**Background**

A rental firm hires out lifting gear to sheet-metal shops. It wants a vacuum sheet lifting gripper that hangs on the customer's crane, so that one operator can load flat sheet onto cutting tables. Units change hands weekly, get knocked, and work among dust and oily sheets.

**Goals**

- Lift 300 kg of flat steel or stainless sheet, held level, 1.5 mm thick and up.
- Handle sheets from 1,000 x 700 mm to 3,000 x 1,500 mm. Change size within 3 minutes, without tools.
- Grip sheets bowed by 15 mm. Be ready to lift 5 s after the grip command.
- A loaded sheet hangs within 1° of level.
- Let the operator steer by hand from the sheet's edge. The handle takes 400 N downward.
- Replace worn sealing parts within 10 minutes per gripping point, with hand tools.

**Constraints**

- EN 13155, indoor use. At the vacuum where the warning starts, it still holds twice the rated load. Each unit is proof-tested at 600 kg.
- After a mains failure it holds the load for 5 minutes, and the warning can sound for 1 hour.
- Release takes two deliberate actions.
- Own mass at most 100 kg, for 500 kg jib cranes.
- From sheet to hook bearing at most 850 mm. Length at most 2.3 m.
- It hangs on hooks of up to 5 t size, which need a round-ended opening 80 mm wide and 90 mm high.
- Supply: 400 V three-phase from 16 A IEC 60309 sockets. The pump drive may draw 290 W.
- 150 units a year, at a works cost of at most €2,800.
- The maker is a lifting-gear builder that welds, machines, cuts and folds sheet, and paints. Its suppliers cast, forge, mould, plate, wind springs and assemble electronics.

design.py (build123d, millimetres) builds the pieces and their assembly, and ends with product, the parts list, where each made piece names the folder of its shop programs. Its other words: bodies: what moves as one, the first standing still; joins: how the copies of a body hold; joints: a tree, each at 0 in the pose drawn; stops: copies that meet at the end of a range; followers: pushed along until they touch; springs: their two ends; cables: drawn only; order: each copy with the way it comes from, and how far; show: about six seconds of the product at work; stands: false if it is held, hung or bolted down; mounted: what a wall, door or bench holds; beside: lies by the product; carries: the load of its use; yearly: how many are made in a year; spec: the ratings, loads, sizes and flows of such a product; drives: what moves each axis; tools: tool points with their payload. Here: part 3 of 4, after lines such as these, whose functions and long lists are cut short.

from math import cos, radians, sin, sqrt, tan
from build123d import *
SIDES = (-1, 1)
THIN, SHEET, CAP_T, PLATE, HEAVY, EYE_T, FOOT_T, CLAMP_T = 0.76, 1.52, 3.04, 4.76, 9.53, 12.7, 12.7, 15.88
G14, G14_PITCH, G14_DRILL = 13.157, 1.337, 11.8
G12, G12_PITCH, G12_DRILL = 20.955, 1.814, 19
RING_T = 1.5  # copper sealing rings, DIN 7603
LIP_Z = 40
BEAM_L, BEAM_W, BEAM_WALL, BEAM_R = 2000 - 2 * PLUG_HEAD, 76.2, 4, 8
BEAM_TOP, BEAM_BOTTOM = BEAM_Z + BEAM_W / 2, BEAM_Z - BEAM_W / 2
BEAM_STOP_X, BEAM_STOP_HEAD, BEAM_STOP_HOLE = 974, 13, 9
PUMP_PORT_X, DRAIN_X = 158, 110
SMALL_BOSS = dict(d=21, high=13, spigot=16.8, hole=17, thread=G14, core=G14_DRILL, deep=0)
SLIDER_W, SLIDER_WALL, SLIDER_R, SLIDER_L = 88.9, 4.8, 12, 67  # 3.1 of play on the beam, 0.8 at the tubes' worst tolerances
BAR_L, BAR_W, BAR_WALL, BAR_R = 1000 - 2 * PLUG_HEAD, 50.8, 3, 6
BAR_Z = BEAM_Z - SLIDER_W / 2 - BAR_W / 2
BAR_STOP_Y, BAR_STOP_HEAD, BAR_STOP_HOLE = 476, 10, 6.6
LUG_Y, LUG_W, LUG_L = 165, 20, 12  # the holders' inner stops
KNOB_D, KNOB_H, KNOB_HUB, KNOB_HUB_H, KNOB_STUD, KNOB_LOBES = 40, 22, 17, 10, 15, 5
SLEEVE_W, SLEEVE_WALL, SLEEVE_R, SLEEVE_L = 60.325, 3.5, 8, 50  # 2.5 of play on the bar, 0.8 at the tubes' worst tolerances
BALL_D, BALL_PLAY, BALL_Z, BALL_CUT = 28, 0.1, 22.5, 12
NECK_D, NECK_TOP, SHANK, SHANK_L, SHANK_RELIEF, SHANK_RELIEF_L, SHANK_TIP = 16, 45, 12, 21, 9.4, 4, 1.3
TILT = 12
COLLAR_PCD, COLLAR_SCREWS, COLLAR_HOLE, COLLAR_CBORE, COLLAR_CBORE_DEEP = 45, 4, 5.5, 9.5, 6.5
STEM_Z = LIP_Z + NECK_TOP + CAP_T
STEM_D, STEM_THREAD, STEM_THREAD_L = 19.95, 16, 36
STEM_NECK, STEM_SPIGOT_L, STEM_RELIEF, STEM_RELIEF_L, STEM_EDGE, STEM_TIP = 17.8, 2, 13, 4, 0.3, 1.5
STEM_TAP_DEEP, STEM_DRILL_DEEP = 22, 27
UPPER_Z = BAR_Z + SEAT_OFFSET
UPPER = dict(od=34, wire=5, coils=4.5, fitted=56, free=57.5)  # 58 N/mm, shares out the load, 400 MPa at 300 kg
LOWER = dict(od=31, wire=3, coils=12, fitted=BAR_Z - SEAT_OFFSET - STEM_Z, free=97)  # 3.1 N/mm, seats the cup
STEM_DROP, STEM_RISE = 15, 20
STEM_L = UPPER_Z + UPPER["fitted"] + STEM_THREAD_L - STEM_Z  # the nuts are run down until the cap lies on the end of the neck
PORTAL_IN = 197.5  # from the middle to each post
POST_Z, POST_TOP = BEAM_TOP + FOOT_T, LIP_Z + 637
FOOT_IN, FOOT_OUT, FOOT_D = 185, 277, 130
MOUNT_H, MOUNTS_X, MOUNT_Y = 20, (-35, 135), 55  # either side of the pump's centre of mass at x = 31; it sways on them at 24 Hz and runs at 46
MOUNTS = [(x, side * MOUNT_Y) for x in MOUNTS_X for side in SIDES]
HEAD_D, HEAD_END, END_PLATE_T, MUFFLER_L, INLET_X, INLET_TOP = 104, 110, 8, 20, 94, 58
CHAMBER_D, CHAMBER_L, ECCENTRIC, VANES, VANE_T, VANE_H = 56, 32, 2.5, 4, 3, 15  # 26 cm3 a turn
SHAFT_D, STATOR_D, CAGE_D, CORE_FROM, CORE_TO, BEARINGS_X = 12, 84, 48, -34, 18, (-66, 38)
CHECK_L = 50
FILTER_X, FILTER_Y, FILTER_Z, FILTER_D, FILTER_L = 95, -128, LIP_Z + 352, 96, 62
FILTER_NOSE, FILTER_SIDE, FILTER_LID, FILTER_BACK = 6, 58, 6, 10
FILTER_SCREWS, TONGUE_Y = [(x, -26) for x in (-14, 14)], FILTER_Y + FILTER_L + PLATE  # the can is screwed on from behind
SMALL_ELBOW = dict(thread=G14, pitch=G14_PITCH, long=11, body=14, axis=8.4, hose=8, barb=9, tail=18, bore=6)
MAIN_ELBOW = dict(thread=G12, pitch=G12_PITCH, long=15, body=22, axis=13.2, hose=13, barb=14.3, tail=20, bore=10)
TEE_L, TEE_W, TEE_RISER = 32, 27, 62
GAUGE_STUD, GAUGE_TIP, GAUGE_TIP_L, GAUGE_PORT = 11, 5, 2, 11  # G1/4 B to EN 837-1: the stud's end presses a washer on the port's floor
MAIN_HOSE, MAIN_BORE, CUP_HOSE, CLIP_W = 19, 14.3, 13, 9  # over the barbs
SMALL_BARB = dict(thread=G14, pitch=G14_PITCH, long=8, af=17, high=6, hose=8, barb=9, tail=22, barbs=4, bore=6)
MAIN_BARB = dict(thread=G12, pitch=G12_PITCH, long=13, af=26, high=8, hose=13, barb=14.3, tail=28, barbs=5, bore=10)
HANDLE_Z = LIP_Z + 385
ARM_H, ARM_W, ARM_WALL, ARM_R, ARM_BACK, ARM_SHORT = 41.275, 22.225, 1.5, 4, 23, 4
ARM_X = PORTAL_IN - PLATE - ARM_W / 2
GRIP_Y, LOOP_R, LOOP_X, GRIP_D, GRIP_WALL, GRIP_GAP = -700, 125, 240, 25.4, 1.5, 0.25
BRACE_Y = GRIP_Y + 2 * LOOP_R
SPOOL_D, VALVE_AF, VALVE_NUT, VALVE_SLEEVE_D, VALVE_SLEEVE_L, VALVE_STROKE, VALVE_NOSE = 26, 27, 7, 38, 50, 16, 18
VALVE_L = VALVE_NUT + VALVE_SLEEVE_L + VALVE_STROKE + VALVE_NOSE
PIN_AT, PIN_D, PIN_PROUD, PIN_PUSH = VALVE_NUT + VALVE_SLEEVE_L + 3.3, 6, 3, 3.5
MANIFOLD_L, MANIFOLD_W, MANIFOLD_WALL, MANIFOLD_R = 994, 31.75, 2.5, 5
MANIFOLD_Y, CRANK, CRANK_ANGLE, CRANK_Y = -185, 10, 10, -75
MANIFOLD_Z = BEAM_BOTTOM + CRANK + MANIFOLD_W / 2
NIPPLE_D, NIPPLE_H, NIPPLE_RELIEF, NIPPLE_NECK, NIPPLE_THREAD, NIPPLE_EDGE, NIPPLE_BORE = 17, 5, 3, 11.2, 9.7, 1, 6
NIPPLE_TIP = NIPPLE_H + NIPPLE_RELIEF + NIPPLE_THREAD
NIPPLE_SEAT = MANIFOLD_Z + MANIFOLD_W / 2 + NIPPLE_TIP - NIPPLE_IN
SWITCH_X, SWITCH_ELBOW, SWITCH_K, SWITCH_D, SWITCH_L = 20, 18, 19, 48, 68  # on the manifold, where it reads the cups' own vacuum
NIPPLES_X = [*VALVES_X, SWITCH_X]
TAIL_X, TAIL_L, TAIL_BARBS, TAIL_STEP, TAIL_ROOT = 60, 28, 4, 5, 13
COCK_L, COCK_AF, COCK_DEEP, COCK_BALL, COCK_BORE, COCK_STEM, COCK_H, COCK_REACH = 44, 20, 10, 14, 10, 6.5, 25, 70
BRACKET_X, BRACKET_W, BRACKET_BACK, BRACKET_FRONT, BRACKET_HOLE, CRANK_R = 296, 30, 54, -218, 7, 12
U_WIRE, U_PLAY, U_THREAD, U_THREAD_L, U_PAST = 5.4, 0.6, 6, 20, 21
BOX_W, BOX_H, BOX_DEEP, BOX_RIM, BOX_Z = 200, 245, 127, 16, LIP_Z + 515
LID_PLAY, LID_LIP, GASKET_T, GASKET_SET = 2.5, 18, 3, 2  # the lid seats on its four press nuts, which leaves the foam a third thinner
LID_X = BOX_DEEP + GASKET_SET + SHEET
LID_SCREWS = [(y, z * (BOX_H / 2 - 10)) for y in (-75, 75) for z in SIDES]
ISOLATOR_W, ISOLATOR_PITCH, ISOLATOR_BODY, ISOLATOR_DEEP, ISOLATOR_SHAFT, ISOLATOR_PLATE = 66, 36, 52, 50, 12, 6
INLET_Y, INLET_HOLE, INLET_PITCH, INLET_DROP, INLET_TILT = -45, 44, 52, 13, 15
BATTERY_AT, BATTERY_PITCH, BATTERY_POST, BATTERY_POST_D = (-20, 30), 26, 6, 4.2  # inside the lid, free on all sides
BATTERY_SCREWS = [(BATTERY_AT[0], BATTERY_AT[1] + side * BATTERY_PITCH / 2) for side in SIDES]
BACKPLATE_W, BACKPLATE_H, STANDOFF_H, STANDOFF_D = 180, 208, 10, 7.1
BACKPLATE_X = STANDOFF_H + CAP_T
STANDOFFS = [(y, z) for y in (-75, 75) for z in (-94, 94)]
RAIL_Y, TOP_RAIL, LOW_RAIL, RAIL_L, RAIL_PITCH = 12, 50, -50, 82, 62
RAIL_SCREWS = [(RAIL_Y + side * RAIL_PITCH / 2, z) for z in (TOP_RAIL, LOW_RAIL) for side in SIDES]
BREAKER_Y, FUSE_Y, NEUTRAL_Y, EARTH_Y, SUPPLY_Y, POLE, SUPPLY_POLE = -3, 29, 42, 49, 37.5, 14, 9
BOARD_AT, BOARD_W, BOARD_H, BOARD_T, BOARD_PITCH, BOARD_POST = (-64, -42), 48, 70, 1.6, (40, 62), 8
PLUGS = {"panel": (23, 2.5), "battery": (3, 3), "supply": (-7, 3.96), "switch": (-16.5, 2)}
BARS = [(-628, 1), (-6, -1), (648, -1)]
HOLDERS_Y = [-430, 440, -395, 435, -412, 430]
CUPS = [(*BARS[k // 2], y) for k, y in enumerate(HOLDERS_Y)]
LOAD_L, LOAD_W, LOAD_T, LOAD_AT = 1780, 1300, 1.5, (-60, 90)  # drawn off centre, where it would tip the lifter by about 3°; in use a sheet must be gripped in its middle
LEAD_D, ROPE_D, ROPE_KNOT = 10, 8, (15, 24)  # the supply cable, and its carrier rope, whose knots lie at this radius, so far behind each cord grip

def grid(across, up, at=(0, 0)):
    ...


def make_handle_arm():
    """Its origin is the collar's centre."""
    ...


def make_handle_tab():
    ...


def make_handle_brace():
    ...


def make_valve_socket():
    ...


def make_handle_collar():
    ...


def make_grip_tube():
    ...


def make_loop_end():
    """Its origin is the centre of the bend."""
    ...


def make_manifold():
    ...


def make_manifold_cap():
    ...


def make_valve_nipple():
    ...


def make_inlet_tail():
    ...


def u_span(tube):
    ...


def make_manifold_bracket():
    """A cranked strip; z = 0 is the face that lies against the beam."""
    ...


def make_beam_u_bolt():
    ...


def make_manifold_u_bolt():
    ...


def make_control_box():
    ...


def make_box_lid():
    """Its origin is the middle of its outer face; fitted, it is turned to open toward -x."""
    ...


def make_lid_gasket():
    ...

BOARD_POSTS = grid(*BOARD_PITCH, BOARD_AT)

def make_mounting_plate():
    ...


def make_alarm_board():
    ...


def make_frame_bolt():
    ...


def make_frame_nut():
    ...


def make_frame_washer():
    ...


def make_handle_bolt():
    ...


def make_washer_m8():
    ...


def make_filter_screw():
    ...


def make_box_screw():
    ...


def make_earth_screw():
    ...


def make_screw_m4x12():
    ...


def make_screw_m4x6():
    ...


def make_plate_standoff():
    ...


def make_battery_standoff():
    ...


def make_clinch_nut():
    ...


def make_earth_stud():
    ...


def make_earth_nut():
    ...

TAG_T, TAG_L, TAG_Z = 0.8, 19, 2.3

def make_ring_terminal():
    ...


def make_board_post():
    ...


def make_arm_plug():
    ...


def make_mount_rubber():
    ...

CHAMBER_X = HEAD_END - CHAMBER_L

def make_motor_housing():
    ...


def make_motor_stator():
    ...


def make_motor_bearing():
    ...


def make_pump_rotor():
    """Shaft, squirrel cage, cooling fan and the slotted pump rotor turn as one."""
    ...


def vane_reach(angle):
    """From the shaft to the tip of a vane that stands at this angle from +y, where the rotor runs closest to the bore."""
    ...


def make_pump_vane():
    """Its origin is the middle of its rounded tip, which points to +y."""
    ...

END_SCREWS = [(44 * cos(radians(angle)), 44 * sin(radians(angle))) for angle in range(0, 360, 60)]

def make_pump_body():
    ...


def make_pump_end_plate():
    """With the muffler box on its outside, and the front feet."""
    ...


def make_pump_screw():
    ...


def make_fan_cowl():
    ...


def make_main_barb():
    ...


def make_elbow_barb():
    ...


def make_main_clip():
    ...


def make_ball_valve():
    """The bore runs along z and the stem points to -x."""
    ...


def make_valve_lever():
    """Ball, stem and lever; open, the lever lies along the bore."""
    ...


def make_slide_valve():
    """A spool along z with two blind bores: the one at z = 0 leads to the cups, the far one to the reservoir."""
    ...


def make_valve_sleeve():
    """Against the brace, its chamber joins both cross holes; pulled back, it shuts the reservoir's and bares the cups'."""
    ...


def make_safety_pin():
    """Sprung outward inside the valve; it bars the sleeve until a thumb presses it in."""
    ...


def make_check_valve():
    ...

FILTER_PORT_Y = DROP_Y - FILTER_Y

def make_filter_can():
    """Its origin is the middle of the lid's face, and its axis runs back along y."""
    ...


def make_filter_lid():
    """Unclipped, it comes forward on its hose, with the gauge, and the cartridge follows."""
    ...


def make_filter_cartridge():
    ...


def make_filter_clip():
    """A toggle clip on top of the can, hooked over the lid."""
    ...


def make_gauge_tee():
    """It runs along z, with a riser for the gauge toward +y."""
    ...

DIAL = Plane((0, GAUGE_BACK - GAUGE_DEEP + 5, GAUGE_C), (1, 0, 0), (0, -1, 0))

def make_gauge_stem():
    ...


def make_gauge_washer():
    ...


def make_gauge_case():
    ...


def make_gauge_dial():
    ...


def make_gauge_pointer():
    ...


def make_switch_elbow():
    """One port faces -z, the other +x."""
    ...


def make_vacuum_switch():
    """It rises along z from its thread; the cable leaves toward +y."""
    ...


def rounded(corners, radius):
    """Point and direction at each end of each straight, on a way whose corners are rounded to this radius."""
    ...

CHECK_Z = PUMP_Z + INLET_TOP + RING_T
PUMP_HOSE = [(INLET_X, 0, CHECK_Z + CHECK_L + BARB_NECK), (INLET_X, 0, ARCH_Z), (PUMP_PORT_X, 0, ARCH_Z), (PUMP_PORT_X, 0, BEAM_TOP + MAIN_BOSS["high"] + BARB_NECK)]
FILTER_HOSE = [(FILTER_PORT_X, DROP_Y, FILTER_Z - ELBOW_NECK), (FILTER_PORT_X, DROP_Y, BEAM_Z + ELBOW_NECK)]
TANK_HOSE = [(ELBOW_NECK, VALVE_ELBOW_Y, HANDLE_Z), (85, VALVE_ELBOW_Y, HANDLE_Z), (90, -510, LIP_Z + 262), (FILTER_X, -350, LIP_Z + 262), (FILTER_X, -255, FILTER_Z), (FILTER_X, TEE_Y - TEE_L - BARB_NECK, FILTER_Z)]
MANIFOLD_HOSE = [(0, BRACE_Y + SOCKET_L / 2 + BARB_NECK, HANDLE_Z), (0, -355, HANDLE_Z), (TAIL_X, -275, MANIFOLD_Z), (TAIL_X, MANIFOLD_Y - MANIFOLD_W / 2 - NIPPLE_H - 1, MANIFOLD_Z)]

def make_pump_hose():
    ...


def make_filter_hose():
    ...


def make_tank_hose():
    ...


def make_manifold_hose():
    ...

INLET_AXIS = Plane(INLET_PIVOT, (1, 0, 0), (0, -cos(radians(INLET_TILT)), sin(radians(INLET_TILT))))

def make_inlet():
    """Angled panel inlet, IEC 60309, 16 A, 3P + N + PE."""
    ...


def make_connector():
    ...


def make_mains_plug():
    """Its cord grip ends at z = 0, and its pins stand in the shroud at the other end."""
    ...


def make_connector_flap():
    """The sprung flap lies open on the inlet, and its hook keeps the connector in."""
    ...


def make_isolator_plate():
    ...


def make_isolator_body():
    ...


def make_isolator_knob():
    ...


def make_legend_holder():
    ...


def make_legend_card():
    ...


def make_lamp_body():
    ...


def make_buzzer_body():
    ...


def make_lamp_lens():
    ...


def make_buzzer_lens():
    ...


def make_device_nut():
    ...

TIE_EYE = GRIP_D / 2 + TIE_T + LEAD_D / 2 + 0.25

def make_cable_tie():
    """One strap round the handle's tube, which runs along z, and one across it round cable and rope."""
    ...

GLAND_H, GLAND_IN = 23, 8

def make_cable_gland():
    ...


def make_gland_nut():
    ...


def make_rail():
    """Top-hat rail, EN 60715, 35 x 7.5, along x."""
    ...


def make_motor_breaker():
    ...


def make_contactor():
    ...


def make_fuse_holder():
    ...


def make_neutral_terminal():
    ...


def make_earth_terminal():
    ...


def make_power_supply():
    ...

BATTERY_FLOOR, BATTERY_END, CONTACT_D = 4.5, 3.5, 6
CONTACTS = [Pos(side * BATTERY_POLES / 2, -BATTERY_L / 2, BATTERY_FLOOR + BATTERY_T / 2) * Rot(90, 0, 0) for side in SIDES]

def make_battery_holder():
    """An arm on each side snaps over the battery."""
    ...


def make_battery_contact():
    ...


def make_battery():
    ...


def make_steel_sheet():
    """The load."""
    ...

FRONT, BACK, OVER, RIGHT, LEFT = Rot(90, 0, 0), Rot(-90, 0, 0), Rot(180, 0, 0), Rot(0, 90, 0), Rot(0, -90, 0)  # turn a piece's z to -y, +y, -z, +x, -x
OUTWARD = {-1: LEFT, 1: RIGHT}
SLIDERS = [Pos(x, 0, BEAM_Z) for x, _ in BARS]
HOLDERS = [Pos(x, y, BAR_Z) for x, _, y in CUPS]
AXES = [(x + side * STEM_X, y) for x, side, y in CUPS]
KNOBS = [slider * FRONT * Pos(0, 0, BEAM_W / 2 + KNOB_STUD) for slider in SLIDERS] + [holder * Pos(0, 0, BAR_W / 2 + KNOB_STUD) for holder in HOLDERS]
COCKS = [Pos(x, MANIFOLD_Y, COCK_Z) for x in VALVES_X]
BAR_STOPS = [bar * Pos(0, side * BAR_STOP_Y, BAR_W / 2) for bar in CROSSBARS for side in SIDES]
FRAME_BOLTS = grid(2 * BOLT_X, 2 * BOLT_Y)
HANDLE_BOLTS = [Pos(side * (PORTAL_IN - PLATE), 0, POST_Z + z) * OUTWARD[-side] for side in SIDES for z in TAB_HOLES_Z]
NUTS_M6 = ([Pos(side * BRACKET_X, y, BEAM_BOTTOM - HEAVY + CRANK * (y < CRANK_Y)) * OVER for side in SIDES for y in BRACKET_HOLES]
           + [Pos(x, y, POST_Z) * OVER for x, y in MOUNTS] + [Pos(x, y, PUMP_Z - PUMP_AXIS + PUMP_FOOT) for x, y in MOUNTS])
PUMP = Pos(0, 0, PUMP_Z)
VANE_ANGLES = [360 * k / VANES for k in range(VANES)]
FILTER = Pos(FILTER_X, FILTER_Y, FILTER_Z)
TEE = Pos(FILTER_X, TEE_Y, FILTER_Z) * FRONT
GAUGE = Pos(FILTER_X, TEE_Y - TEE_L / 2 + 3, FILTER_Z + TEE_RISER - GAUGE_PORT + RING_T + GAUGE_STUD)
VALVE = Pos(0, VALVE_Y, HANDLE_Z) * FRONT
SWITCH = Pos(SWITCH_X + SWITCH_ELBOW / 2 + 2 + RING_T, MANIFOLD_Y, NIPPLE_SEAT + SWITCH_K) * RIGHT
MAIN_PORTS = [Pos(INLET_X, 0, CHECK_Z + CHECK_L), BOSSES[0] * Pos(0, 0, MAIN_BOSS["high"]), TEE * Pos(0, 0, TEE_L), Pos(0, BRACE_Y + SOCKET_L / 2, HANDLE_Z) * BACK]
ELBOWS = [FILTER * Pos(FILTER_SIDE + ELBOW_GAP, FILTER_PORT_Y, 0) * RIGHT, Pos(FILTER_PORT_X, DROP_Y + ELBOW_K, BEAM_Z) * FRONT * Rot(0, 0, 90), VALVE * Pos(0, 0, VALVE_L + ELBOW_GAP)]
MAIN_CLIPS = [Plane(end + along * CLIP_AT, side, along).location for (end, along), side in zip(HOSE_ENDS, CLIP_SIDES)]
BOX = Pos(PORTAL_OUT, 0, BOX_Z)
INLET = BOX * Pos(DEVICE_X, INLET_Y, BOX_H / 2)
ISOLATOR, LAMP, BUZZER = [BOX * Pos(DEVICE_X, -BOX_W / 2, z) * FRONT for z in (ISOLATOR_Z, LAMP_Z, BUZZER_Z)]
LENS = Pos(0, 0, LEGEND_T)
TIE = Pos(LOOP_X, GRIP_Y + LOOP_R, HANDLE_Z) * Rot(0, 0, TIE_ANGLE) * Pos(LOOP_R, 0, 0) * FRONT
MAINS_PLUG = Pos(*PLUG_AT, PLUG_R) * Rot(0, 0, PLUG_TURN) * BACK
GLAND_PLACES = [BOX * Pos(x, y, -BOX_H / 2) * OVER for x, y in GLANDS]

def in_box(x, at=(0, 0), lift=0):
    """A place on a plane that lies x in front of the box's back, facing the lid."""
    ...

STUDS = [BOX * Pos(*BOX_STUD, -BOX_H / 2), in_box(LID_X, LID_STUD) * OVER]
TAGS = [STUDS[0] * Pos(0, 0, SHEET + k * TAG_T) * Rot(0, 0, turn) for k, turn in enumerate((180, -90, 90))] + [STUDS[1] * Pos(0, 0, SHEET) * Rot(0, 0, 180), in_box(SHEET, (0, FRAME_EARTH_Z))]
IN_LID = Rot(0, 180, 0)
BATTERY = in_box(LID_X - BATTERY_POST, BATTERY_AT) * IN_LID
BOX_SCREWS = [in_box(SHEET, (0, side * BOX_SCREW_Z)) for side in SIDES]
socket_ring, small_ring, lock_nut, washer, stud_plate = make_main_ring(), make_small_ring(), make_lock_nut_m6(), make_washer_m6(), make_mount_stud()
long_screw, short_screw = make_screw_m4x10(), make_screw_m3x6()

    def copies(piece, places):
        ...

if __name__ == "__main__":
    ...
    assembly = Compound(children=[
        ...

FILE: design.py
        *copies(make_frame_washer(), [Pos(x, y, z) for z in (POST_Z, BEAM_BOTTOM - CLAMP_T - 2.5) for x, y in FRAME_BOLTS]),  # Frame washer
        *copies(make_frame_bolt(), [Pos(x, y, POST_Z + 2.5) for x, y in FRAME_BOLTS]),  # Frame bolt
        *copies(make_frame_nut(), [Pos(x, y, BEAM_BOTTOM - CLAMP_T - 2.5) * OVER for x, y in FRAME_BOLTS]),  # Frame nut

        *copies(make_handle_arm(), [Pos(side * ARM_X, GRIP_Y, HANDLE_Z) for side in SIDES]),  # Handle arm
        *copies(make_arm_plug(), [Pos(side * ARM_X, ARM_BACK, HANDLE_Z) * BACK for side in SIDES]),  # Arm plug
        *copies(make_handle_tab(), [Plane.YZ.offset(side * (PORTAL_IN - PLATE / 2) - PLATE / 2).location * Pos(0, HANDLE_Z) for side in SIDES]),  # Handle tab
        Pos(0, BRACE_Y, HANDLE_Z) * make_handle_brace(),  # Handle brace-1
        Pos(0, BRACE_Y, HANDLE_Z) * FRONT * make_valve_socket(),  # Valve socket-1
        *copies(make_handle_collar(), [Pos(side * ARM_X, GRIP_Y, HANDLE_Z) * RIGHT for side in SIDES]),  # Handle collar
        Pos(0, GRIP_Y, HANDLE_Z) * make_grip_tube(),  # Grip tube-1
        *copies(make_loop_end(), [Pos(side * LOOP_X, GRIP_Y + LOOP_R, HANDLE_Z) * Rot(0, 180 * (side < 0), 0) for side in SIDES]),  # Loop end
        *copies(make_washer_m8(), HANDLE_BOLTS + BOX_SCREWS),  # Washer M8
        *copies(make_handle_bolt(), [place * Pos(0, 0, 1.6) for place in HANDLE_BOLTS]),  # Handle bolt
        VALVE * make_slide_valve(),  # Slide valve-1
        VALVE * make_valve_sleeve(),  # Valve sleeve-1
        VALVE * make_safety_pin(),  # Safety pin-1

        Pos(0, MANIFOLD_Y, MANIFOLD_Z) * make_manifold(),  # Manifold-1
        *copies(make_manifold_cap(), [Pos(side * MANIFOLD_L / 2, MANIFOLD_Y, MANIFOLD_Z) * OUTWARD[side] for side in SIDES]),  # Manifold cap
        *copies(make_valve_nipple(), [Pos(x, MANIFOLD_Y, MANIFOLD_Z + MANIFOLD_W / 2) for x in NIPPLES_X]),  # Valve nipple
        Pos(TAIL_X, MANIFOLD_Y - MANIFOLD_W / 2, MANIFOLD_Z) * FRONT * make_inlet_tail(),  # Inlet tail-1
        *copies(make_ball_valve(), COCKS),  # Ball valve
        *copies(make_valve_lever(), COCKS),  # Valve lever
        *copies(make_manifold_bracket(), [Pos(side * BRACKET_X, 0, BEAM_BOTTOM) for side in SIDES]),  # Manifold bracket
        *copies(make_beam_u_bolt(), [Pos(side * BRACKET_X, 0, BEAM_BOTTOM) for side in SIDES]),  # Beam U-bolt
        *copies(make_manifold_u_bolt(), [Pos(side * BRACKET_X, MANIFOLD_Y, BEAM_BOTTOM + CRANK) for side in SIDES]),  # Manifold U-bolt
        *copies(washer, NUTS_M6),  # Washer M6
        *copies(lock_nut, [place * Pos(0, 0, 1.6) for place in NUTS_M6] + [stop * Pos(0, 0, -BAR_WALL) * OVER for stop in BAR_STOPS]),  # Lock nut M6

        *copies(stud_plate, [Pos(x, y, POST_Z + PLATE + MOUNT_H / 2) * turn * Pos(0, 0, -MOUNT_H / 2) for x, y in MOUNTS for turn in (Rot(), OVER)]),  # Mount stud
        *copies(make_mount_rubber(), [Pos(x, y, POST_Z + PLATE + MOUNT_H / 2) for x, y in MOUNTS]),  # Mount rubber
        PUMP * make_motor_housing(),  # Motor housing-1
        PUMP * make_motor_stator(),  # Motor stator-1
        *copies(make_motor_bearing(), [PUMP * Pos(x, 0, 0) for x in BEARINGS_X]),  # Motor bearing
        PUMP * make_pump_rotor(),  # Pump rotor-1
        *copies(make_pump_vane(), [PUMP * Rot(angle, 0, 0) * Pos(CHAMBER_X + CHAMBER_L / 2, vane_reach(angle), 0) for angle in VANE_ANGLES]),  # Pump vane
        PUMP * make_pump_body(),  # Pump body-1
        PUMP * make_pump_end_plate(),  # Pump end plate-1
        *copies(make_pump_screw(), [PUMP * Plane.YZ.offset(HEAD_END + END_PLATE_T).location * Pos(at) for at in END_SCREWS]),  # Pump screw
        PUMP * make_fan_cowl(),  # Fan cowl-1
        Pos(INLET_X, 0, CHECK_Z) * make_check_valve(),  # Check valve-1
        FILTER * make_filter_can(),  # Filter can-1
        FILTER * make_filter_lid(),  # Filter lid-1
        FILTER * make_filter_cartridge(),  # Filter cartridge-1
        *copies(make_filter_clip(), [FILTER * Rot(0, turn, 0) for turn in (-80, 40, 160)]),  # Filter clip
        *copies(make_filter_screw(), [FILTER * Pos(x, FILTER_L + PLATE, z) * BACK for x, z in FILTER_SCREWS]),  # Filter screw
        TEE * make_gauge_tee(),  # Gauge tee-1
        GAUGE * Pos(0, 0, -GAUGE_STUD - RING_T) * make_gauge_washer(),  # Gauge washer-1
        GAUGE * make_gauge_stem(),  # Gauge stem-1
        GAUGE * make_gauge_case(),  # Gauge case-1
        GAUGE * make_gauge_dial(),  # Gauge dial-1
        GAUGE * make_gauge_pointer(),  # Gauge pointer-1
        Pos(SWITCH_X, MANIFOLD_Y, NIPPLE_SEAT) * make_switch_elbow(),  # Switch elbow-1
        SWITCH * make_vacuum_switch(),  # Vacuum switch-1
        *copies(socket_ring, MAIN_PORTS + [place * Pos(0, 0, -RING_T) for place in (Pos(INLET_X, 0, CHECK_Z), TEE, VALVE)]),  # Main sealing ring
        *copies(make_main_barb(), [port * Pos(0, 0, RING_T) for port in MAIN_PORTS]),  # Main barb
        *copies(make_elbow_barb(), ELBOWS),  # Elbow barb
        Pos(PUMP_HOSE[0]) * make_pump_hose(),  # Pump hose-1
        Pos(FILTER_HOSE[0]) * make_filter_hose(),  # Filter hose-1
        Pos(TANK_HOSE[0]) * make_tank_hose(),  # Tank hose-1
        Pos(MANIFOLD_HOSE[0]) * make_manifold_hose(),  # Manifold hose-1
        *copies(make_main_clip(), MAIN_CLIPS),  # Main hose clip

        BOX * make_control_box(),  # Control box-1
        BOX * Pos(LID_X, 0, 0) * Rot(0, 0, 180) * make_box_lid(),  # Box lid-1
        in_box(LID_X - SHEET - GASKET_T) * make_lid_gasket(),  # Lid gasket-1
        *copies(make_box_screw(), [place * Pos(0, 0, 1.6) for place in BOX_SCREWS]),  # Box screw
        *copies(make_clinch_nut(), [in_box(BOX_DEEP, at) for at in LID_SCREWS] + [in_box(STANDOFF_H, at) * OVER for at in RAIL_SCREWS]),  # Clinch nut
        *copies(make_plate_standoff(), [in_box(0, at) for at in STANDOFFS]),  # Plate standoff
        in_box(STANDOFF_H) * make_mounting_plate(),  # Mounting plate-1
        *copies(long_screw, [in_box(BACKPLATE_X, at) for at in STANDOFFS] + [INLET * Pos(x, y, -SHEET) * OVER for x, y in grid(INLET_PITCH, INLET_PITCH)]),  # Screw M4x10
        *copies(make_screw_m4x12(), [ISOLATOR * Pos(x, y, ISOLATOR_PLATE - 3.3) for x, y in grid(ISOLATOR_PITCH, ISOLATOR_PITCH)]),  # Screw M4x12
        *copies(make_screw_m4x6(), [in_box(BACKPLATE_X, at, 1) for at in RAIL_SCREWS] + [in_box(LID_X, at) for at in LID_SCREWS]),  # Screw M4x6
        *copies(short_screw, [in_box(BACKPLATE_X, at, BOARD_POST + BOARD_T) for at in BOARD_POSTS] + [in_box(LID_X - BATTERY_POST, at, 2.8 - BATTERY_FLOOR) * IN_LID for at in BATTERY_SCREWS]),  # Screw M3x6
        *copies(make_rail(), [in_box(BACKPLATE_X, (RAIL_Y, z)) for z in (TOP_RAIL, LOW_RAIL)]),  # Rail
        in_box(BACKPLATE_X, (BREAKER_Y, TOP_RAIL)) * make_motor_breaker(),  # Motor breaker-1
        in_box(BACKPLATE_X, (FUSE_Y, TOP_RAIL)) * make_fuse_holder(),  # Fuse holder-1
        in_box(BACKPLATE_X, (NEUTRAL_Y, TOP_RAIL)) * make_neutral_terminal(),  # Neutral terminal-1
        in_box(BACKPLATE_X, (EARTH_Y, TOP_RAIL)) * make_earth_terminal(),  # Earth terminal-1
        in_box(BACKPLATE_X, (BREAKER_Y, LOW_RAIL)) * make_contactor(),  # Contactor-1
        in_box(BACKPLATE_X, (SUPPLY_Y, LOW_RAIL)) * make_power_supply(),  # Power supply-1
        *copies(make_battery_standoff(), [in_box(LID_X, at) * IN_LID for at in BATTERY_SCREWS]),  # Battery standoff
        BATTERY * make_battery_holder(),  # Battery holder-1
        *copies(make_battery_contact(), [BATTERY * place for place in CONTACTS]),  # Battery contact
        BATTERY * make_battery(),  # Battery-1
        *copies(make_board_post(), [in_box(BACKPLATE_X, at) for at in BOARD_POSTS]),  # Board post
        in_box(BACKPLATE_X, BOARD_AT, BOARD_POST) * make_alarm_board(),  # Alarm board-1
        INLET * make_inlet(),  # Inlet-1
        INLET * make_connector(),  # Connector-1
        INLET * make_connector_flap(),  # Connector flap-1
        ISOLATOR * make_isolator_plate(),  # Isolator plate-1
        ISOLATOR * make_isolator_body(),  # Isolator body-1
        ISOLATOR * make_isolator_knob(),  # Isolator knob-1
        *copies(make_legend_holder(), [LAMP, BUZZER]),  # Legend holder
        *copies(make_legend_card(), [LAMP, BUZZER]),  # Legend card
        LAMP * LENS * make_lamp_body(),  # Lamp body-1
        LAMP * LENS * make_lamp_lens(),  # Lamp lens-1
        BUZZER * LENS * make_buzzer_body(),  # Buzzer body-1
        BUZZER * LENS * make_buzzer_lens(),  # Buzzer lens-1
        *copies(make_device_nut(), [place * Pos(0, 0, -SHEET - 5) for place in (LAMP, BUZZER)]),  # Device nut
        *copies(make_cable_gland(), GLAND_PLACES),  # Cable gland
        *copies(make_gland_nut(), [place * Pos(0, 0, -SHEET - 5) for place in GLAND_PLACES]),  # Gland nut
        *copies(make_earth_stud(), STUDS),  # Earth stud
        *copies(make_ring_terminal(), TAGS),  # Ring terminal
        *copies(make_earth_nut(), [stud * Pos(0, 0, SHEET + count * TAG_T) for stud, count in zip(STUDS, (3, 1))]),  # Earth nut
        TAGS[-1] * Pos(0, 0, TAG_T) * make_earth_screw(),  # Earth screw-1
        TIE * make_cable_tie(),  # Cable tie-1

        MAINS_PLUG * make_mains_plug(),  # Mains plug-1
        Pos(*LOAD_AT, LOAD_T) * make_steel_sheet(),  # Steel sheet-1
    ])


# ---------------------------------------------------------------- the product: pieces

STEEL, S355, C45, COLD_ROLLED, GALVANISED = "mild steel S235", "structural steel S355", "steel C45", "steel DC01", "galvanised steel DX51D"
ALUMINIUM, SOFT_ALUMINIUM = "aluminium 6061-T6", "aluminium 5052-H32"
ZINC, YELLOW, GREY, BLACK, RED, WHITE = "zinc steel", "#e3c414 paint", "#b4b4a4 paint", "black plastic", "#c4242c plastic", "white plastic"


def made(material, finish, *names, **more):
    return {name: {"folder": name.lower().replace(" ", "_").replace("-", "_"), "material": material, "finish": finish, **more} for name in names}


def bought(name, material, finish, grams, *threads, **more):
    return {"bought": name, "material": material, "finish": finish, "grams": grams, **({"threads": list(threads)} if threads else {}), **more}


def thread(male, d, pitch, start, end):
    """Between two points, or two heights on the z axis."""
    start, end = [list(at) if isinstance(at, tuple) else [0, 0, at] for at in (start, end)]
    return {"male": male, "d": d, "pitch": pitch, "from": start, "to": end}


def g14(male, start, end):
    return thread(male, G14, G14_PITCH, start, end)


def g12(male, start, end):
    return thread(male, G12, G12_PITCH, start, end)


VANE_PUMP = "oil-free rotary vane vacuum pump 4 m3/h, 85 % vacuum, with motor 400 V 3-phase 180 W 2750 rpm"
STAR_KNOB = "five-lobe hand knob 40, M8x15 stud"
MOUNT = "rubber buffer mount 20 x 20 M6, two studs 18 mm, soft grade"
COCK = "two-way ball valve G1/4, female both ends, short lever, for vacuum"
SLIDE_VALVE = "3/2 hand slide valve G1/2 with sprung safety pin, for vacuum"
AIR_FILTER = "vacuum inlet filter G1/2, paper cartridge, inlet in the lid, three clips"
VACUUM_GAUGE = "vacuum gauge 63, -1 to 0 bar, stainless case with bezel, G1/4 below"
MAIN_HOSE_NAME = "wire-reinforced polyurethane vacuum hose 13 x 19, cut to length"
CABLE_CONNECTOR = "cable connector IEC 60309, 16 A 400 V, 3P+N+PE, with flap and cord grip"
MAIN_SWITCH = "rotary isolator switch 3-pole 20 A 400 V with auxiliary contact, padlock handle"
POWER_LAMP = "LED pilot lamp 22 mm, 12 V DC 20 mA, red, screw terminals"
ALARM = "flashing buzzer 22 mm, 6 to 15 V DC, 20 mA, 90 dB, red, screw terminals"
BATTERY_CLIP = "clip-in holder for a 9 V block, with two sprung contacts and solder lugs"

PIECES = {
    **made(STEEL, ZINC, "Main beam", "Sealing plate", "Main port boss", "Small port boss", "Beam slider", "Crossbar", "Clamp boss", "Holder sleeve",
           "Stop lug", "Stem guide", "Spring seat", "Stop washer", "Spring retainer", "Spring cap", "Swivel collar"),
    **{key: entry for name, tube in (("Beam U-bolt", BEAM_W), ("Manifold U-bolt", MANIFOLD_W)) for key, entry in made(STEEL, ZINC, name, threads=[
        thread(True, U_THREAD, 1, (0, side * u_span(tube) / 2, -U_PAST), (0, side * u_span(tube) / 2, U_THREAD_L - U_PAST)) for side in SIDES]).items()},

    **made(STEEL, YELLOW, "Foot plate", "Left post", "Right post", "Post insert", "Post cap", "Top member", "Lifting plate", "Counterweight", "Pump shelf", "Clamp plate",
           "Handle arm", "Handle tab", "Handle brace", "Valve socket", "Handle collar", "Grip tube", "Loop end",
           "Manifold", "Manifold cap", "Inlet tail", "Manifold bracket"),
    **made(S355, YELLOW, "Valve nipple", threads=[g14(True, NIPPLE_TIP - NIPPLE_THREAD, NIPPLE_TIP)]),
    **made(C45, ZINC, "Stem", threads=[thread(False, SHANK, 1.75, 0, STEM_TAP_DEEP), thread(True, STEM_THREAD, 2, STEM_L - STEM_THREAD_L + STEM_SPIGOT_L + STEM_RELIEF_L, STEM_L)]),
    **made(C45, ZINC, "Ball stud", threads=[thread(True, SHANK, 1.75, NECK_TOP - BALL_Z + SHANK_RELIEF_L, NECK_TOP - BALL_Z + SHANK_L)]),
    **made("spring steel", ZINC, "Upper spring", "Lower spring"),
    **made(ALUMINIUM, "black anodised", "Cup plate"),
    **made("rubber NBR", "black rubber", "Cup seal"),
    **made(SOFT_ALUMINIUM, "aluminium", "Rating plate"),
    **made(COLD_ROLLED, GREY, "Control box", "Box lid"),
    **made(GALVANISED, ZINC, "Mounting plate"),
    **made("foam", "black rubber", "Lid gasket"),
    **made("FR4", "green plastic", "Alarm board"),

    **{name: {"bought": size} for name, size in {
        "Frame bolt": "ISO4017 M12x130", "Frame nut": "ISO7040 M12", "Frame washer": "ISO7089 M12", "Handle bolt": "ISO4017 M8x16", "Washer M8": "ISO7089 M8",
        "Stem nut": "ISO4032 M16", "Lock nut M8": "ISO7040 M8", "Lock nut M6": "ISO7040 M6", "Washer M6": "ISO7089 M6", "Beam stop": "ISO4762 M8x16",
        "Bar stop": "ISO4762 M6x12", "Collar screw": "ISO4762 M5x20", "Filter screw": "ISO4762 M5x12", "Box screw": "ISO7380 M8x12", "Earth screw": "ISO4762 M5x8",
        "Screw M4x10": "ISO7045 M4x10", "Screw M4x6": "ISO7045 M4x6", "Screw M4x12": "ISO7045 M4x12", "Screw M3x6": "ISO7045 M3x6",
        "Plate standoff": "STANDOFF M4x10", "Battery standoff": "STANDOFF M3x6", "Clinch nut": "CLINCH M4", "Earth stud": "STUD M5x12", "Earth nut": "ISO4032 M5"}.items()},
    "Rivet": bought("sealed blind rivet 3 x 8, dome head, aluminium", "aluminium", "aluminium", 0.25, set=True),
    "Board post": bought("brass board pillar M3, 8 high, with 6 mm stud", "brass", "brass", 1.8, thread(True, 3, 0.5, 0, -6), thread(False, 3, 0.5, BOARD_POST, BOARD_POST - 6)),
    "Ring terminal": bought("tinned ring lug M5 for 1.5 mm2, crimped", "copper", "tin", 0.8),
    "Star knob": bought(STAR_KNOB, "PA6-GF30", BLACK, 16),
    "Knob stud": bought(STAR_KNOB, "steel", ZINC, 11, thread(True, 8, 1.25, 0, -KNOB_STUD)),
    "Beam plug": bought("ribbed end plug for square tube 76.2", "polyethylene", BLACK, 34),
    "Bar plug": bought("ribbed end plug for square tube 50.8", "polyethylene", BLACK, 15),
    "Arm plug": bought("ribbed end plug for flat tube 41.3 x 22.2", "polyethylene", BLACK, 6),
    "Guide bush": bought("flanged plain bush 20 x 23 x 16.5, flange 30, plastic", "filled pa6 with solid lubricant", "dark grey plastic", 3),
    "Mount stud": bought(MOUNT, "steel", ZINC, 8.6, thread(True, 6, 1, 0, -18)),
    "Mount rubber": bought(MOUNT, "rubber, 40 shore a", "black rubber", 5.6, flexible=True),

    "Motor housing": bought(VANE_PUMP, "aluminium", "aluminium", 1220),
    "Motor stator": bought(VANE_PUMP, "electrical steel and copper", "copper", 1750),
    "Motor bearing": bought(VANE_PUMP, "bearing steel", "steel", 37),
    "Pump rotor": bought(VANE_PUMP, "steel", "steel", 1350),
    "Pump vane": bought(VANE_PUMP, "carbon", "dark grey plastic", 2.5),
    "Pump body": bought(VANE_PUMP, "cast iron", "aluminium", 2000, g12(False, (INLET_X, 0, INLET_TOP), (INLET_X, 0, INLET_TOP - 15))),
    "Pump end plate": bought(VANE_PUMP, "cast iron", "aluminium", 720),
    "Pump screw": bought(VANE_PUMP, "steel", ZINC, 4),
    "Fan cowl": bought(VANE_PUMP, "steel", "chrome", 170),
    "Check valve": bought("spring check valve G1/2, male to female, flow toward the male end, brass, for vacuum", "brass", "brass", 170, g12(True, -G12_PITCH, -13), g12(False, CHECK_L, CHECK_L - 14)),
    "Filter can": bought(AIR_FILTER, "steel", "black paint", 330, g12(False, (FILTER_SIDE, FILTER_PORT_Y, 0), (FILTER_SIDE - 15, FILTER_PORT_Y, 0)),
                         *[thread(False, 5, 0.8, (x, FILTER_L, z), (x, FILTER_L - 8.5, z)) for x, z in FILTER_SCREWS]),
    "Filter lid": bought(AIR_FILTER, "steel", "black paint", 140, g12(False, (0, -FILTER_NOSE, 0), (0, 15 - FILTER_NOSE, 0))),
    "Filter cartridge": bought(AIR_FILTER, "paper", WHITE, 45),
    "Filter clip": bought(AIR_FILTER, "steel", ZINC, 7),
    "Gauge tee": bought("gauge tee G1/2, male to female, with G1/4 riser, brass", "brass", "nickel", 170, g12(True, -G12_PITCH, -13), g12(False, TEE_L, TEE_L - 13),
                        g14(False, (0, TEE_RISER, TEE_L / 2 - 3), (0, TEE_RISER - GAUGE_PORT, TEE_L / 2 - 3))),
    "Gauge stem": bought(VACUUM_GAUGE, "brass", "brass", 38, g14(True, 0, -GAUGE_STUD)),
    "Gauge washer": bought("flat gauge washer EN 837-1 for G1/4, 5.2 x 9.5 x 1.5, copper", "copper, annealed", "copper", 0.7),
    "Gauge case": bought(VACUUM_GAUGE, "stainless steel", "chrome", 80),
    "Gauge dial": bought(VACUUM_GAUGE, "aluminium", "white paint", 3.8),
    "Gauge pointer": bought(VACUUM_GAUGE, "aluminium", "black paint", 0.4),
    "Switch elbow": bought("elbow, G1/4 female both ends, brass", "brass", "brass", 60, g14(False, 0, COCK_DEEP), g14(False, (SWITCH_ELBOW / 2 + 2, 0, SWITCH_K), (SWITCH_ELBOW / 2 - 9, 0, SWITCH_K))),
    "Vacuum switch": bought("two-stage diaphragm vacuum switch G1/4, one contact closes at 10 % vacuum and one at 60 %, 30 V 1 A", "PA6", BLACK, 140, g14(True, 0, -9)),
    "Slide valve": bought(SLIDE_VALVE, "brass", "nickel", 330, g12(True, -G12_PITCH, -13), g12(False, VALVE_L, VALVE_L - 15)),
    "Valve sleeve": bought(SLIDE_VALVE, "aluminium", "dark grey paint", 70),
    "Safety pin": bought(SLIDE_VALVE, "stainless steel", "stainless steel", 2),
    "Ball valve": bought(COCK, "brass", "nickel", 90, g14(False, COCK_L / 2, COCK_L / 2 - COCK_DEEP), g14(False, -COCK_L / 2, COCK_DEEP - COCK_L / 2)),
    "Valve lever": bought(COCK, "steel", "#1e2648 plastic", 30),
    "Small barb": bought("hose barb fitting G1/4, hose 8 mm, straight, brass", "brass", "brass", 22.6, g14(True, -G14_PITCH, -SMALL_BARB["long"])),
    "Main barb": bought("hose barb fitting G1/2, hose 13 mm, straight, brass", "brass", "brass", 74, g12(True, -G12_PITCH, -MAIN_BARB["long"])),
    "Elbow barb": bought("elbow hose barb fitting R1/2, hose 13 mm, brass", "brass", "brass", 124, g12(True, 0, -MAIN_ELBOW["long"])),
    "Cup elbow": bought("elbow hose barb fitting R1/4, hose 8 mm, brass", "brass", "brass", 34.9, g14(True, 0, -SMALL_ELBOW["long"])),
    "Small sealing ring": bought("flat sealing ring DIN 7603 14 x 18 x 1.5, copper, for M14", "copper, annealed", "copper", 1.3),
    "Main sealing ring": bought("flat sealing ring DIN 7603 21 x 26 x 1.5, copper, for G 1/2", "copper, annealed", "copper", 2.4),
    "Drain plug": bought("screw plug DIN908 G1/4, steel, hexagon socket 6", STEEL, ZINC, 16, g14(True, -2, -12)),
    "Small hose clip": bought("worm-drive hose clip 10-16, stainless", "stainless steel", "stainless steel", 6),
    "Main hose clip": bought("worm-drive hose clip 12-22, stainless", "stainless steel", "stainless steel", 7),
    **{name: bought(MAIN_HOSE_NAME, "TPU", "clear", grams, tube=MAIN_HOSE) for name, grams in (("Pump hose", 60), ("Filter hose", 20), ("Tank hose", 125), ("Manifold hose", 45))},

    "Inlet": bought("angled panel inlet IEC 60309, 16 A 400 V, 3P+N+PE, with flange gasket", "PA6", RED, 200, *[thread(False, 4, 0.7, (x, y, 0), (x, y, 10)) for x, y in grid(INLET_PITCH, INLET_PITCH)]),
    "Connector": bought(CABLE_CONNECTOR, "PA6", WHITE, 170),
    "Mains plug": bought("mains plug IEC 60309, 16 A 400 V, 3P+N+PE, with cord grip", "PA6", RED, 190),
    "Connector flap": bought(CABLE_CONNECTOR, "PA6", RED, 22),
    "Isolator plate": bought(MAIN_SWITCH, "PA6", "#e8c81e plastic", 22),
    "Isolator body": bought(MAIN_SWITCH, "PA6", BLACK, 150, *[thread(False, 4, 0.7, (x, y, -SHEET), (x, y, -SHEET - 10)) for x, y in grid(ISOLATOR_PITCH, ISOLATOR_PITCH)]),
    "Isolator knob": bought(MAIN_SWITCH, "PA6", RED, 25),
    "Legend holder": bought("legend holder 30 x 46 for 22 mm devices", "PA6", BLACK, 2),
    "Legend card": bought("self-adhesive legend card 24 x 11", "aluminium", "white paint", 0.5),
    **{f"{device} {part}": entry for device, name in (("Lamp", POWER_LAMP), ("Buzzer", ALARM)) for part, entry in (
        ("body", bought(name, "PA6", BLACK, 14, thread(True, 22, 1.5, 0, -27.3))), ("lens", bought(name, "PC", RED, 3.6)))},
    "Device nut": bought("fixing nut M22 x 1.5 for panel devices, nylon", "PA6", BLACK, 2, thread(False, 22, 1.5, 0, 5)),
    "Cable tie": bought("two nylon ties 4.8 x 200, crossed, 220 N", "PA6", WHITE, 2),
    "Cable gland": bought("black nylon gland M16 x 1.5, for cable 4.5 to 8 mm", "PA6", BLACK, 6.4, thread(True, 16, 1.5, 0, -GLAND_IN)),
    "Gland nut": bought("black nylon locknut M16 x 1.5 for a gland", "PA6", BLACK, 1.3, thread(False, 16, 1.5, 0, 5)),
    "Rail": bought("top-hat rail EN 60715 35 x 7.5, cut to 82", "steel", ZINC, 27),
    "Motor breaker": bought("motor protection circuit breaker 3-pole 400 V, 0.4 to 0.63 A, for top-hat rail", "PA6", "light grey plastic", 260),
    "Contactor": bought("mini contactor 3-pole 400 V 6 A AC-3, coil 230 V AC, for top-hat rail", "PA6", "dark grey plastic", 180),
    "Fuse holder": bought("fuse holder with fuse 2 A 500 V, 10 x 38, for top-hat rail", "PA6", WHITE, 60),
    "Neutral terminal": bought("terminal block 2.5 mm2, blue, for top-hat rail", "PA6", "blue plastic", 10),
    "Earth terminal": bought("earth terminal block 2.5 mm2, green and yellow, for top-hat rail", "PA6", "green plastic", 18),
    "Power supply": bought("power supply 230 V to 12 V DC, 15 W, 1.25 A, double insulated, for top-hat rail", "PC", "dark grey plastic", 78),
    "Battery holder": bought(BATTERY_CLIP, "PP", BLACK, 8),
    "Battery contact": bought(BATTERY_CLIP, "brass", "nickel", 1),
    "Battery": bought("9 V block battery 6HR61 NiMH, 8.4 V, 0.2 Ah", "steel", "dark green paint", 41),
    "Steel sheet": bought("stainless sheet 1780 x 1300 x 1.5, the load", "stainless steel 304", "stainless steel", round(LOAD_L * LOAD_W * LOAD_T * 0.0079), prop=True),
}


# ---------------------------------------------------------------- the product: bodies, joins and joints

def copy(name, *numbers):
    return [f"{name}-{n}" for n in numbers or (1,)]


def share(name, each, k=0):
    """The copies that belong to group k, where every group has so many."""
    return copy(name, *range(each * k + 1, each * (k + 1) + 1))


def ones(*names, n=1):
    return [f"{name}-{n}" for name in names]


def joined(how, first, others):
    return [[first, other, how] for other in others]


def xyz(place):
    return [round(value, 3) for value in (place.position if isinstance(place, Location) else place)]


def axis_of(place):
    return xyz(Plane(place).z_dir)


BAR_NAMES = ["left", "middle", "right"]
CUP_NAMES = [f"{end} {bar}" for bar in BAR_NAMES for end in ("front", "rear")]
KNOB_NAMES = [f"{name} bar" for name in BAR_NAMES] + [f"{name} holder" for name in CUP_NAMES]
VALVE_OF_CUP = [1, 0, 3, 2, 5, 4]
SIX = range(len(CUPS))

BODIES = {
    "frame": ones("Main beam"),
    **{f"{name} bar": ones("Beam slider", "Crossbar", "Clamp boss", n=k + 1) + share("Bar plug", 2, k) + share("Bar stop", 2, k) + share("Stop lug", 2, k)
       + share("Lock nut M6", 2, k + len(NUTS_M6) // 2) for k, name in enumerate(BAR_NAMES)},
    **{f"{name} holder": ones("Holder sleeve", "Stem guide", "Stop washer", n=k + 1) + copy("Clamp boss", k + 4) + share("Guide bush", 2, k) for k, name in enumerate(CUP_NAMES)},
    **{f"{name} retainer": ones("Spring retainer", "Upper spring", n=k + 1) for k, name in enumerate(CUP_NAMES)},
    **{f"{name} knob": ones("Star knob", "Knob stud", n=k + 1) for k, name in enumerate(KNOB_NAMES)},
    **{f"{name} stem": ones("Stem", "Ball stud", "Spring seat", "Lower spring", "Spring cap", n=k + 1) + share("Stem nut", 2, k) for k, name in enumerate(CUP_NAMES)},
    **{f"{name} cup": ones("Cup plate", "Cup seal", "Swivel collar", "Cup elbow", "Small hose clip", n=k + 1) + share("Collar screw", COLLAR_SCREWS, k)
       for k, name in enumerate(CUP_NAMES)},
    **{f"{name} valve": copy("Valve lever", k + 1) for name, k in zip(CUP_NAMES, VALVE_OF_CUP)},
    **{f"vane {k + 1}": copy("Pump vane", k + 1) for k in range(VANES)},
    "pump": ones("Pump rotor"), "release": ones("Valve sleeve"), "safety pin": ones("Safety pin"),
    "isolator": ones("Isolator knob"), "pointer": ones("Gauge pointer"), "sheet": ones("Steel sheet"),
}

HOSE_NAMES = ones("Pump hose", "Filter hose", "Tank hose", "Manifold hose")
HOSE_TAILS = copy("Main barb", 1, 2) + copy("Elbow barb", 1, 2, 3) + copy("Main barb", 3, 4) + ones("Inlet tail")

# Ball studs, and all screws without a lock nut, are set with thread-locking compound; taper pipe threads, with PTFE tape.
JOINS = [
    *joined("weld", "Main beam-1", share("Sealing plate", 2) + share("Main port boss", 2) + ones("Small port boss")),
    *joined("press", "Main beam-1", share("Beam plug", 2)),
    *[join for k in range(len(BARS)) for join in joined("weld", f"Beam slider-{k + 1}", ones("Crossbar", "Clamp boss", n=k + 1)) + joined("weld", f"Crossbar-{k + 1}", share("Stop lug", 2, k))
      + joined("press", f"Crossbar-{k + 1}", share("Bar plug", 2, k))],
    *[join for k in SIX for join in joined("weld", f"Holder sleeve-{k + 1}", copy("Stem guide", k + 1) + copy("Clamp boss", k + 4))
      + joined("press", f"Stem guide-{k + 1}", share("Guide bush", 2, k)) + joined("overmould", f"Cup seal-{k + 1}", copy("Cup plate", k + 1))],
    *[join for n, post_name in enumerate(ones("Left post", "Right post"), 1) for join in joined("weld", post_name, ones("Foot plate", "Post cap", n=n) + ones("Top member"))],
    *joined("weld", "Left post-1", share("Post insert", 2) + ones("Counterweight")), *joined("weld", "Right post-1", copy("Post insert", 3, 4, 5, 6)),
    *joined("weld", "Pump shelf-1", share("Foot plate", 2)), *joined("weld", "Top member-1", ones("Lifting plate")),
    *[join for n in (1, 2) for join in joined("weld", f"Handle arm-{n}", ones("Handle tab", "Handle collar", "Loop end", n=n) + ones("Handle brace"))
      + joined("weld", f"Handle collar-{n}", ones("Grip tube") + copy("Loop end", n)) + joined("press", f"Handle arm-{n}", copy("Arm plug", n))],
    *joined("weld", "Handle brace-1", ones("Valve socket")),
    *joined("weld", "Manifold-1", share("Manifold cap", 2) + share("Valve nipple", len(NIPPLES_X)) + ones("Inlet tail")),
    *[[clip, HOSE_NAMES[k // 2], "clamp"] for k, clip in enumerate(share("Main hose clip", 8))],
    *[[HOSE_NAMES[k // 2], tail, "press"] for k, tail in enumerate(HOSE_TAILS)],
    *joined("press", "Control box-1", share("Clinch nut", 4) + share("Plate standoff", 4) + copy("Earth stud", 1)),
    *joined("press", "Box lid-1", copy("Earth stud", 2) + share("Battery standoff", 2)), *joined("glue", "Box lid-1", ones("Lid gasket")),
    *joined("press", "Mounting plate-1", share("Clinch nut", 4, 1)), *joined("tie", "Cable tie-1", copy("Loop end", 2)),
    *joined("snap", "Rail-1", ones("Motor breaker", "Fuse holder", "Neutral terminal", "Earth terminal")), *joined("snap", "Rail-2", ones("Contactor", "Power supply")),
    *joined("snap", "Battery holder-1", ones("Battery")),
    *joined("press", "Inlet-1", ones("Connector")),  # its contact sleeves grip the pins and its flap hooks over the inlet
    *[join for n, device in enumerate(("Lamp", "Buzzer"), 1) for join in ([*ones(f"{device} body", f"{device} lens"), "press"], [*ones("Legend holder", "Legend card", n=n), "glue"])],
]

X, Y, Z = [1, 0, 0], [0, 1, 0], [0, 0, 1]
MINUS_X, MINUS_Y, MINUS_Z = [-1, 0, 0], [0, -1, 0], [0, 0, -1]
SHEET_GAP = LIP_Z - LOAD_T
KNOB_SLACK, KNOB_OUT = 360, 10 * 360  # one turn frees a slide, ten take the knob out

# Where each slider and holder meets something, and what it meets
BAR_OUT, BAR_IN = BEAM_STOP_X - BEAM_STOP_HEAD / 2 - SLIDER_L / 2, BRACKET_X + BRACKET_W / 2 + SLIDER_L / 2
BAR_ENDS = [((-BAR_OUT, "Beam stop-1"), (-BAR_IN, "Manifold bracket-1")),
            ((SLIDER_L / 2 - FOOT_IN, "Foot plate-1"), (DRAIN_X - SMALL_BOSS["d"] / 2 - SLIDER_L / 2, "Small port boss-1")),
            ((BAR_IN, "Manifold bracket-2"), (BAR_OUT, "Beam stop-2"))]
HOLDER_IN, HOLDER_OUT = LUG_Y + (LUG_L + SLEEVE_L) / 2, BAR_STOP_Y - (BAR_STOP_HEAD + SLEEVE_L) / 2
HOLDER_ENDS = [sorted([(SIDES[k % 2] * HOLDER_IN, f"Stop lug-{k + 1}"), (SIDES[k % 2] * HOLDER_OUT, f"Bar stop-{k + 1}")]) for k in SIX]
HOLDER_ENDS[2] = (HOLDER_ENDS[2][0], (MANIFOLD_Y - (MANIFOLD_W + KNOB_D) / 2, "Manifold-1"))

JOINTS, STOPS, SPRINGS, FOLLOWERS = [], [], [], []


def joint(name, kind, on, at, axis, span=None, after=None, **more):
    """The lifter is adjusted unloaded, while the sheet lies on the floor."""
    first = after if name == "sheet" else {"sheet": 0, **(after or {})}
    JOINTS.append({"name": name, "type": kind, "on": on, "moves": name, "at": xyz(at), "axis": axis, **({"range": list(span)} if span else {}), "after": first, **more})


def clamped_slide(name, on, at, axis, here, ends, sleeve, tube, knob):
    """A sleeve on a square tube, and the knob whose stud bears on the tube."""
    # Tightened, the stud draws the sleeve's far wall against the tube; the sleeve is drawn in the middle of its play
    joint(name, "slide", on, at, axis, [round(end - here, 2) for end, _ in ends], after={f"{name} knob": KNOB_SLACK}, holds_by=[f"Knob stud-{knob + 1}", tube])
    joint(f"{name} knob", "screw", name, KNOBS[knob], axis_of(KNOBS[knob]), (0, KNOB_OUT), pitch=1.25, comes_out=True)
    STOPS.extend({"joint": name, "at": round(end - here, 2), "between": [f"Star knob-{knob + 1}" if other == "Manifold-1" else sleeve, other]} for end, other in ends)


for k, name in enumerate(BAR_NAMES):
    clamped_slide(f"{name} bar", "frame", SLIDERS[k], X, BARS[k][0], BAR_ENDS[k], f"Beam slider-{k + 1}", "Main beam-1", k)
for k, name in enumerate(CUP_NAMES):
    clamped_slide(f"{name} holder", f"{BAR_NAMES[k // 2]} bar", HOLDERS[k], Y, HOLDERS_Y[k], HOLDER_ENDS[k], f"Holder sleeve-{k + 1}", f"Crossbar-{k // 2 + 1}", k + len(BARS))
    joint(f"{name} stem", "slide", f"{name} holder", (*AXES[k], BAR_Z), Z, (-STEM_DROP, STEM_RISE))
    joint(f"{name} retainer", "slide", f"{name} stem", (*AXES[k], UPPER_Z), Z, (0, STEM_DROP))
    FOLLOWERS.append({"joint": f"{name} retainer", "between": [f"Spring retainer-{k + 1}", f"Guide bush-{2 * k + 1}"], "toward": -1})
    STOPS += [{"joint": f"{name} retainer", "at": 0, "between": ones("Spring retainer", "Stem", n=k + 1)},
              {"joint": f"{name} retainer", "at": STEM_DROP, "between": ones("Spring retainer", "Spring cap", n=k + 1)},
              {"joint": f"{name} stem", "at": -STEM_DROP, "between": [f"Spring retainer-{k + 1}", f"Guide bush-{2 * k + 1}"]},
              {"joint": f"{name} stem", "at": STEM_RISE, "between": ones("Stem", "Stop washer", n=k + 1)}]
    joint(f"{name} cup", "ball", f"{name} stem", (*AXES[k], LIP_Z + BALL_Z), Z, (-TILT, TILT), holds_by="load")
    joint(f"{name} valve", "hinge", "frame", COCKS[VALVE_OF_CUP[k]], X, (0, 90), holds_by=ones("Valve lever", "Ball valve", n=VALVE_OF_CUP[k] + 1))
    SPRINGS += [{"copy": f"Upper spring-{k + 1}", "from": [f"{name} retainer", [*AXES[k], UPPER_Z]], "to": [f"{name} stem", [*AXES[k], UPPER_Z + UPPER["fitted"]]]},
                {"copy": f"Lower spring-{k + 1}", "from": [f"{name} stem", [*AXES[k], STEM_Z]], "to": [f"{name} holder", [*AXES[k], STEM_Z + LOWER["fitted"]]]}]
joint("safety pin", "slide", "frame", VALVE * Pos(0, SPOOL_D / 2, PIN_AT), MINUS_Z, (0, PIN_PUSH), holds_by=ones("Safety pin", "Slide valve"))
joint("release", "slide", "frame", VALVE * Pos(0, 0, VALVE_NUT), MINUS_Y, (0, VALVE_STROKE), after={"safety pin": PIN_PUSH}, holds_by=ones("Valve sleeve", "Slide valve"))
joint("pump", "hinge", "frame", PUMP, X)
for k, angle in enumerate(VANE_ANGLES):
    here = vane_reach(angle)
    joint(f"vane {k + 1}", "slide", "pump", PUMP * Rot(angle, 0, 0) * Pos(CHAMBER_X + CHAMBER_L / 2, here - VANE_H / 2, 0), xyz(Vector(0, cos(radians(angle)), sin(radians(angle)))),
          (round(vane_reach(0) - here - 0.1, 2), round(vane_reach(180) - here + 0.1, 2)))
    # The vanes are thrown against the bore by their own spin, not by a spring or their weight
    FOLLOWERS.append({"joint": f"vane {k + 1}", "between": [f"Pump vane-{k + 1}", "Pump body-1"], "toward": 1})
joint("isolator", "hinge", "frame", ISOLATOR, MINUS_Y, (0, 90), holds_by=ones("Isolator knob", "Isolator body"))
joint("pointer", "hinge", "frame", GAUGE * DIAL.location, Y, (0, 225), holds_by="load")  # the vacuum against the gauge's tube spring
joint("sheet", "slide", "frame", (*LOAD_AT, LOAD_T), Z, (0, SHEET_GAP + STEM_RISE), loose=True, after={f"{name} stem": STEM_RISE for name in CUP_NAMES})


# ---------------------------------------------------------------- the product: hoses and cables

def stations(body, points):
    return [[body, xyz(point), xyz(way)] for point, way in points]


def flowing(points, first, last):
    """Point and direction along a hose that hangs freely through these points."""
    points = [Vector(point) for point in points]
    ways = [((b - a).normalized() + (c - b).normalized()).normalized() for a, b, c in zip(points, points[1:], points[2:])]
    return list(zip(points, [Vector(first), *ways, Vector(last)]))


def cable(d, finish, points):
    return {"d": d, "finish": finish, "through": stations("frame", points)}


def over_lips(*points):
    return [(x, y, LIP_Z + z) for x, y, z in points]


def boxed(*points):
    return [Vector(point) + BOX.position for point in points]


def wire(colour, *corners, d=2.4):
    return cable(d, f"{colour} plastic", rounded(boxed(*corners), 3.1 * d))


def pair(plug, pin, route):
    """Two signal wires from this pin and the next of a plug on the alarm board; route gives each one's corners from the height of its pin."""
    first, pitch = PLUGS[plug]
    pins = [(side, BOARD_AT[1] + first - (pin - (1 + side) / 2) * pitch) for side in SIDES]
    return [wire(colour, (BACKPLATE_X + BOARD_POST + BOARD_T, PLUG_Y, z), *route(side, z), d=1.5) for colour, (side, z) in zip(("black", "red"), pins)]


# The slack loop of each cup hose, between its valve and its cup
HOSE_LOOPS = [over_lips((-385, -160, 392), (-460, -120, 305), (-621, -170, 317), (-720, -232, 332), (-760, -275, 290), (-705, -310, 245), (-605, -315, 222), (-570, -280, 150), (-578, -275, 80), (-582, -318, 40)),
              over_lips((-450, -140, 354), (-465, 20, 300), (-555, 170, 275), (-690, 230, 255), (-690, 310, 232), (-598, 322, 216), (-568, 288, 150), (-578, 285, 80), (-582, 328, 40)),
              over_lips((145, -222, 348), (128, -295, 290), (92, -315, 175), (65, -270, 85), (15, -215, 48), (-42, -228, 36), (-52, -280, 34)),
              over_lips((-148, -150, 350), (-145, -40, 342), (-145, 110, 325), (-165, 230, 270), (-135, 262, 170), (-78, 275, 80), (-54, 322, 40)),
              over_lips((478, -203, 352), (520, -262, 280), (545, -335, 248), (592, -362, 250), (615, -312, 240), (604, -250, 202), (600, -225, 144), (601, -250, 80), (602, -298, 42)),
              over_lips((385, -150, 354), (425, -20, 308), (535, 170, 275), (705, 225, 255), (708, 305, 232), (618, 315, 216), (588, 280, 150), (598, 275, 80), (602, 318, 40))]

# The black lead is the supply: one cable, 5 x 1.5 mm2, with the three phases, neutral and earth, alone in each cord grip.
# The white one is a rope that carries its pull, knotted round the necks of connector and plug; the knots aren't drawn
SUPPLY_LEADS = [(1, ROPE_D, WHITE, ROPE_KNOT, over_lips((292, -250, 672), (290, -375, 535)), over_lips((272, -500, 272), (298, -605, 105), (298, -715, -20), (186, -900, -36), (78, -1083, -32))),
                (-1, LEAD_D, "black rubber", (0, 0), over_lips((280, -248, 666), (274, -372, 535)), over_lips((312, -512, 238), (312, -610, 105), (282, -717, -20), (170, -900, -35), (62, -1083, -32)))]


def supply_lead(side, d, finish, knot, above, below):
    """From the connector through the tie on the handle, which takes any pull, to the mains plug."""
    over, under = [(TIE * Pos(TIE_EYE, up, side * d / 2)).position for up in (18, -18)]
    aside, back = knot[0] + d / 2 * any(knot), knot[1]
    start, end = CONNECTOR_TIP + Vector(aside, 0, 0) - INLET_AXIS.z_dir * back, (MAINS_PLUG * Pos(aside, 0, -back)).position
    return cable(d, finish, flowing([start, *above, over], INLET_AXIS.z_dir, MINUS_Z) + flowing([under, *below, end], MINUS_Z, -Plane(MAINS_PLUG).z_dir))
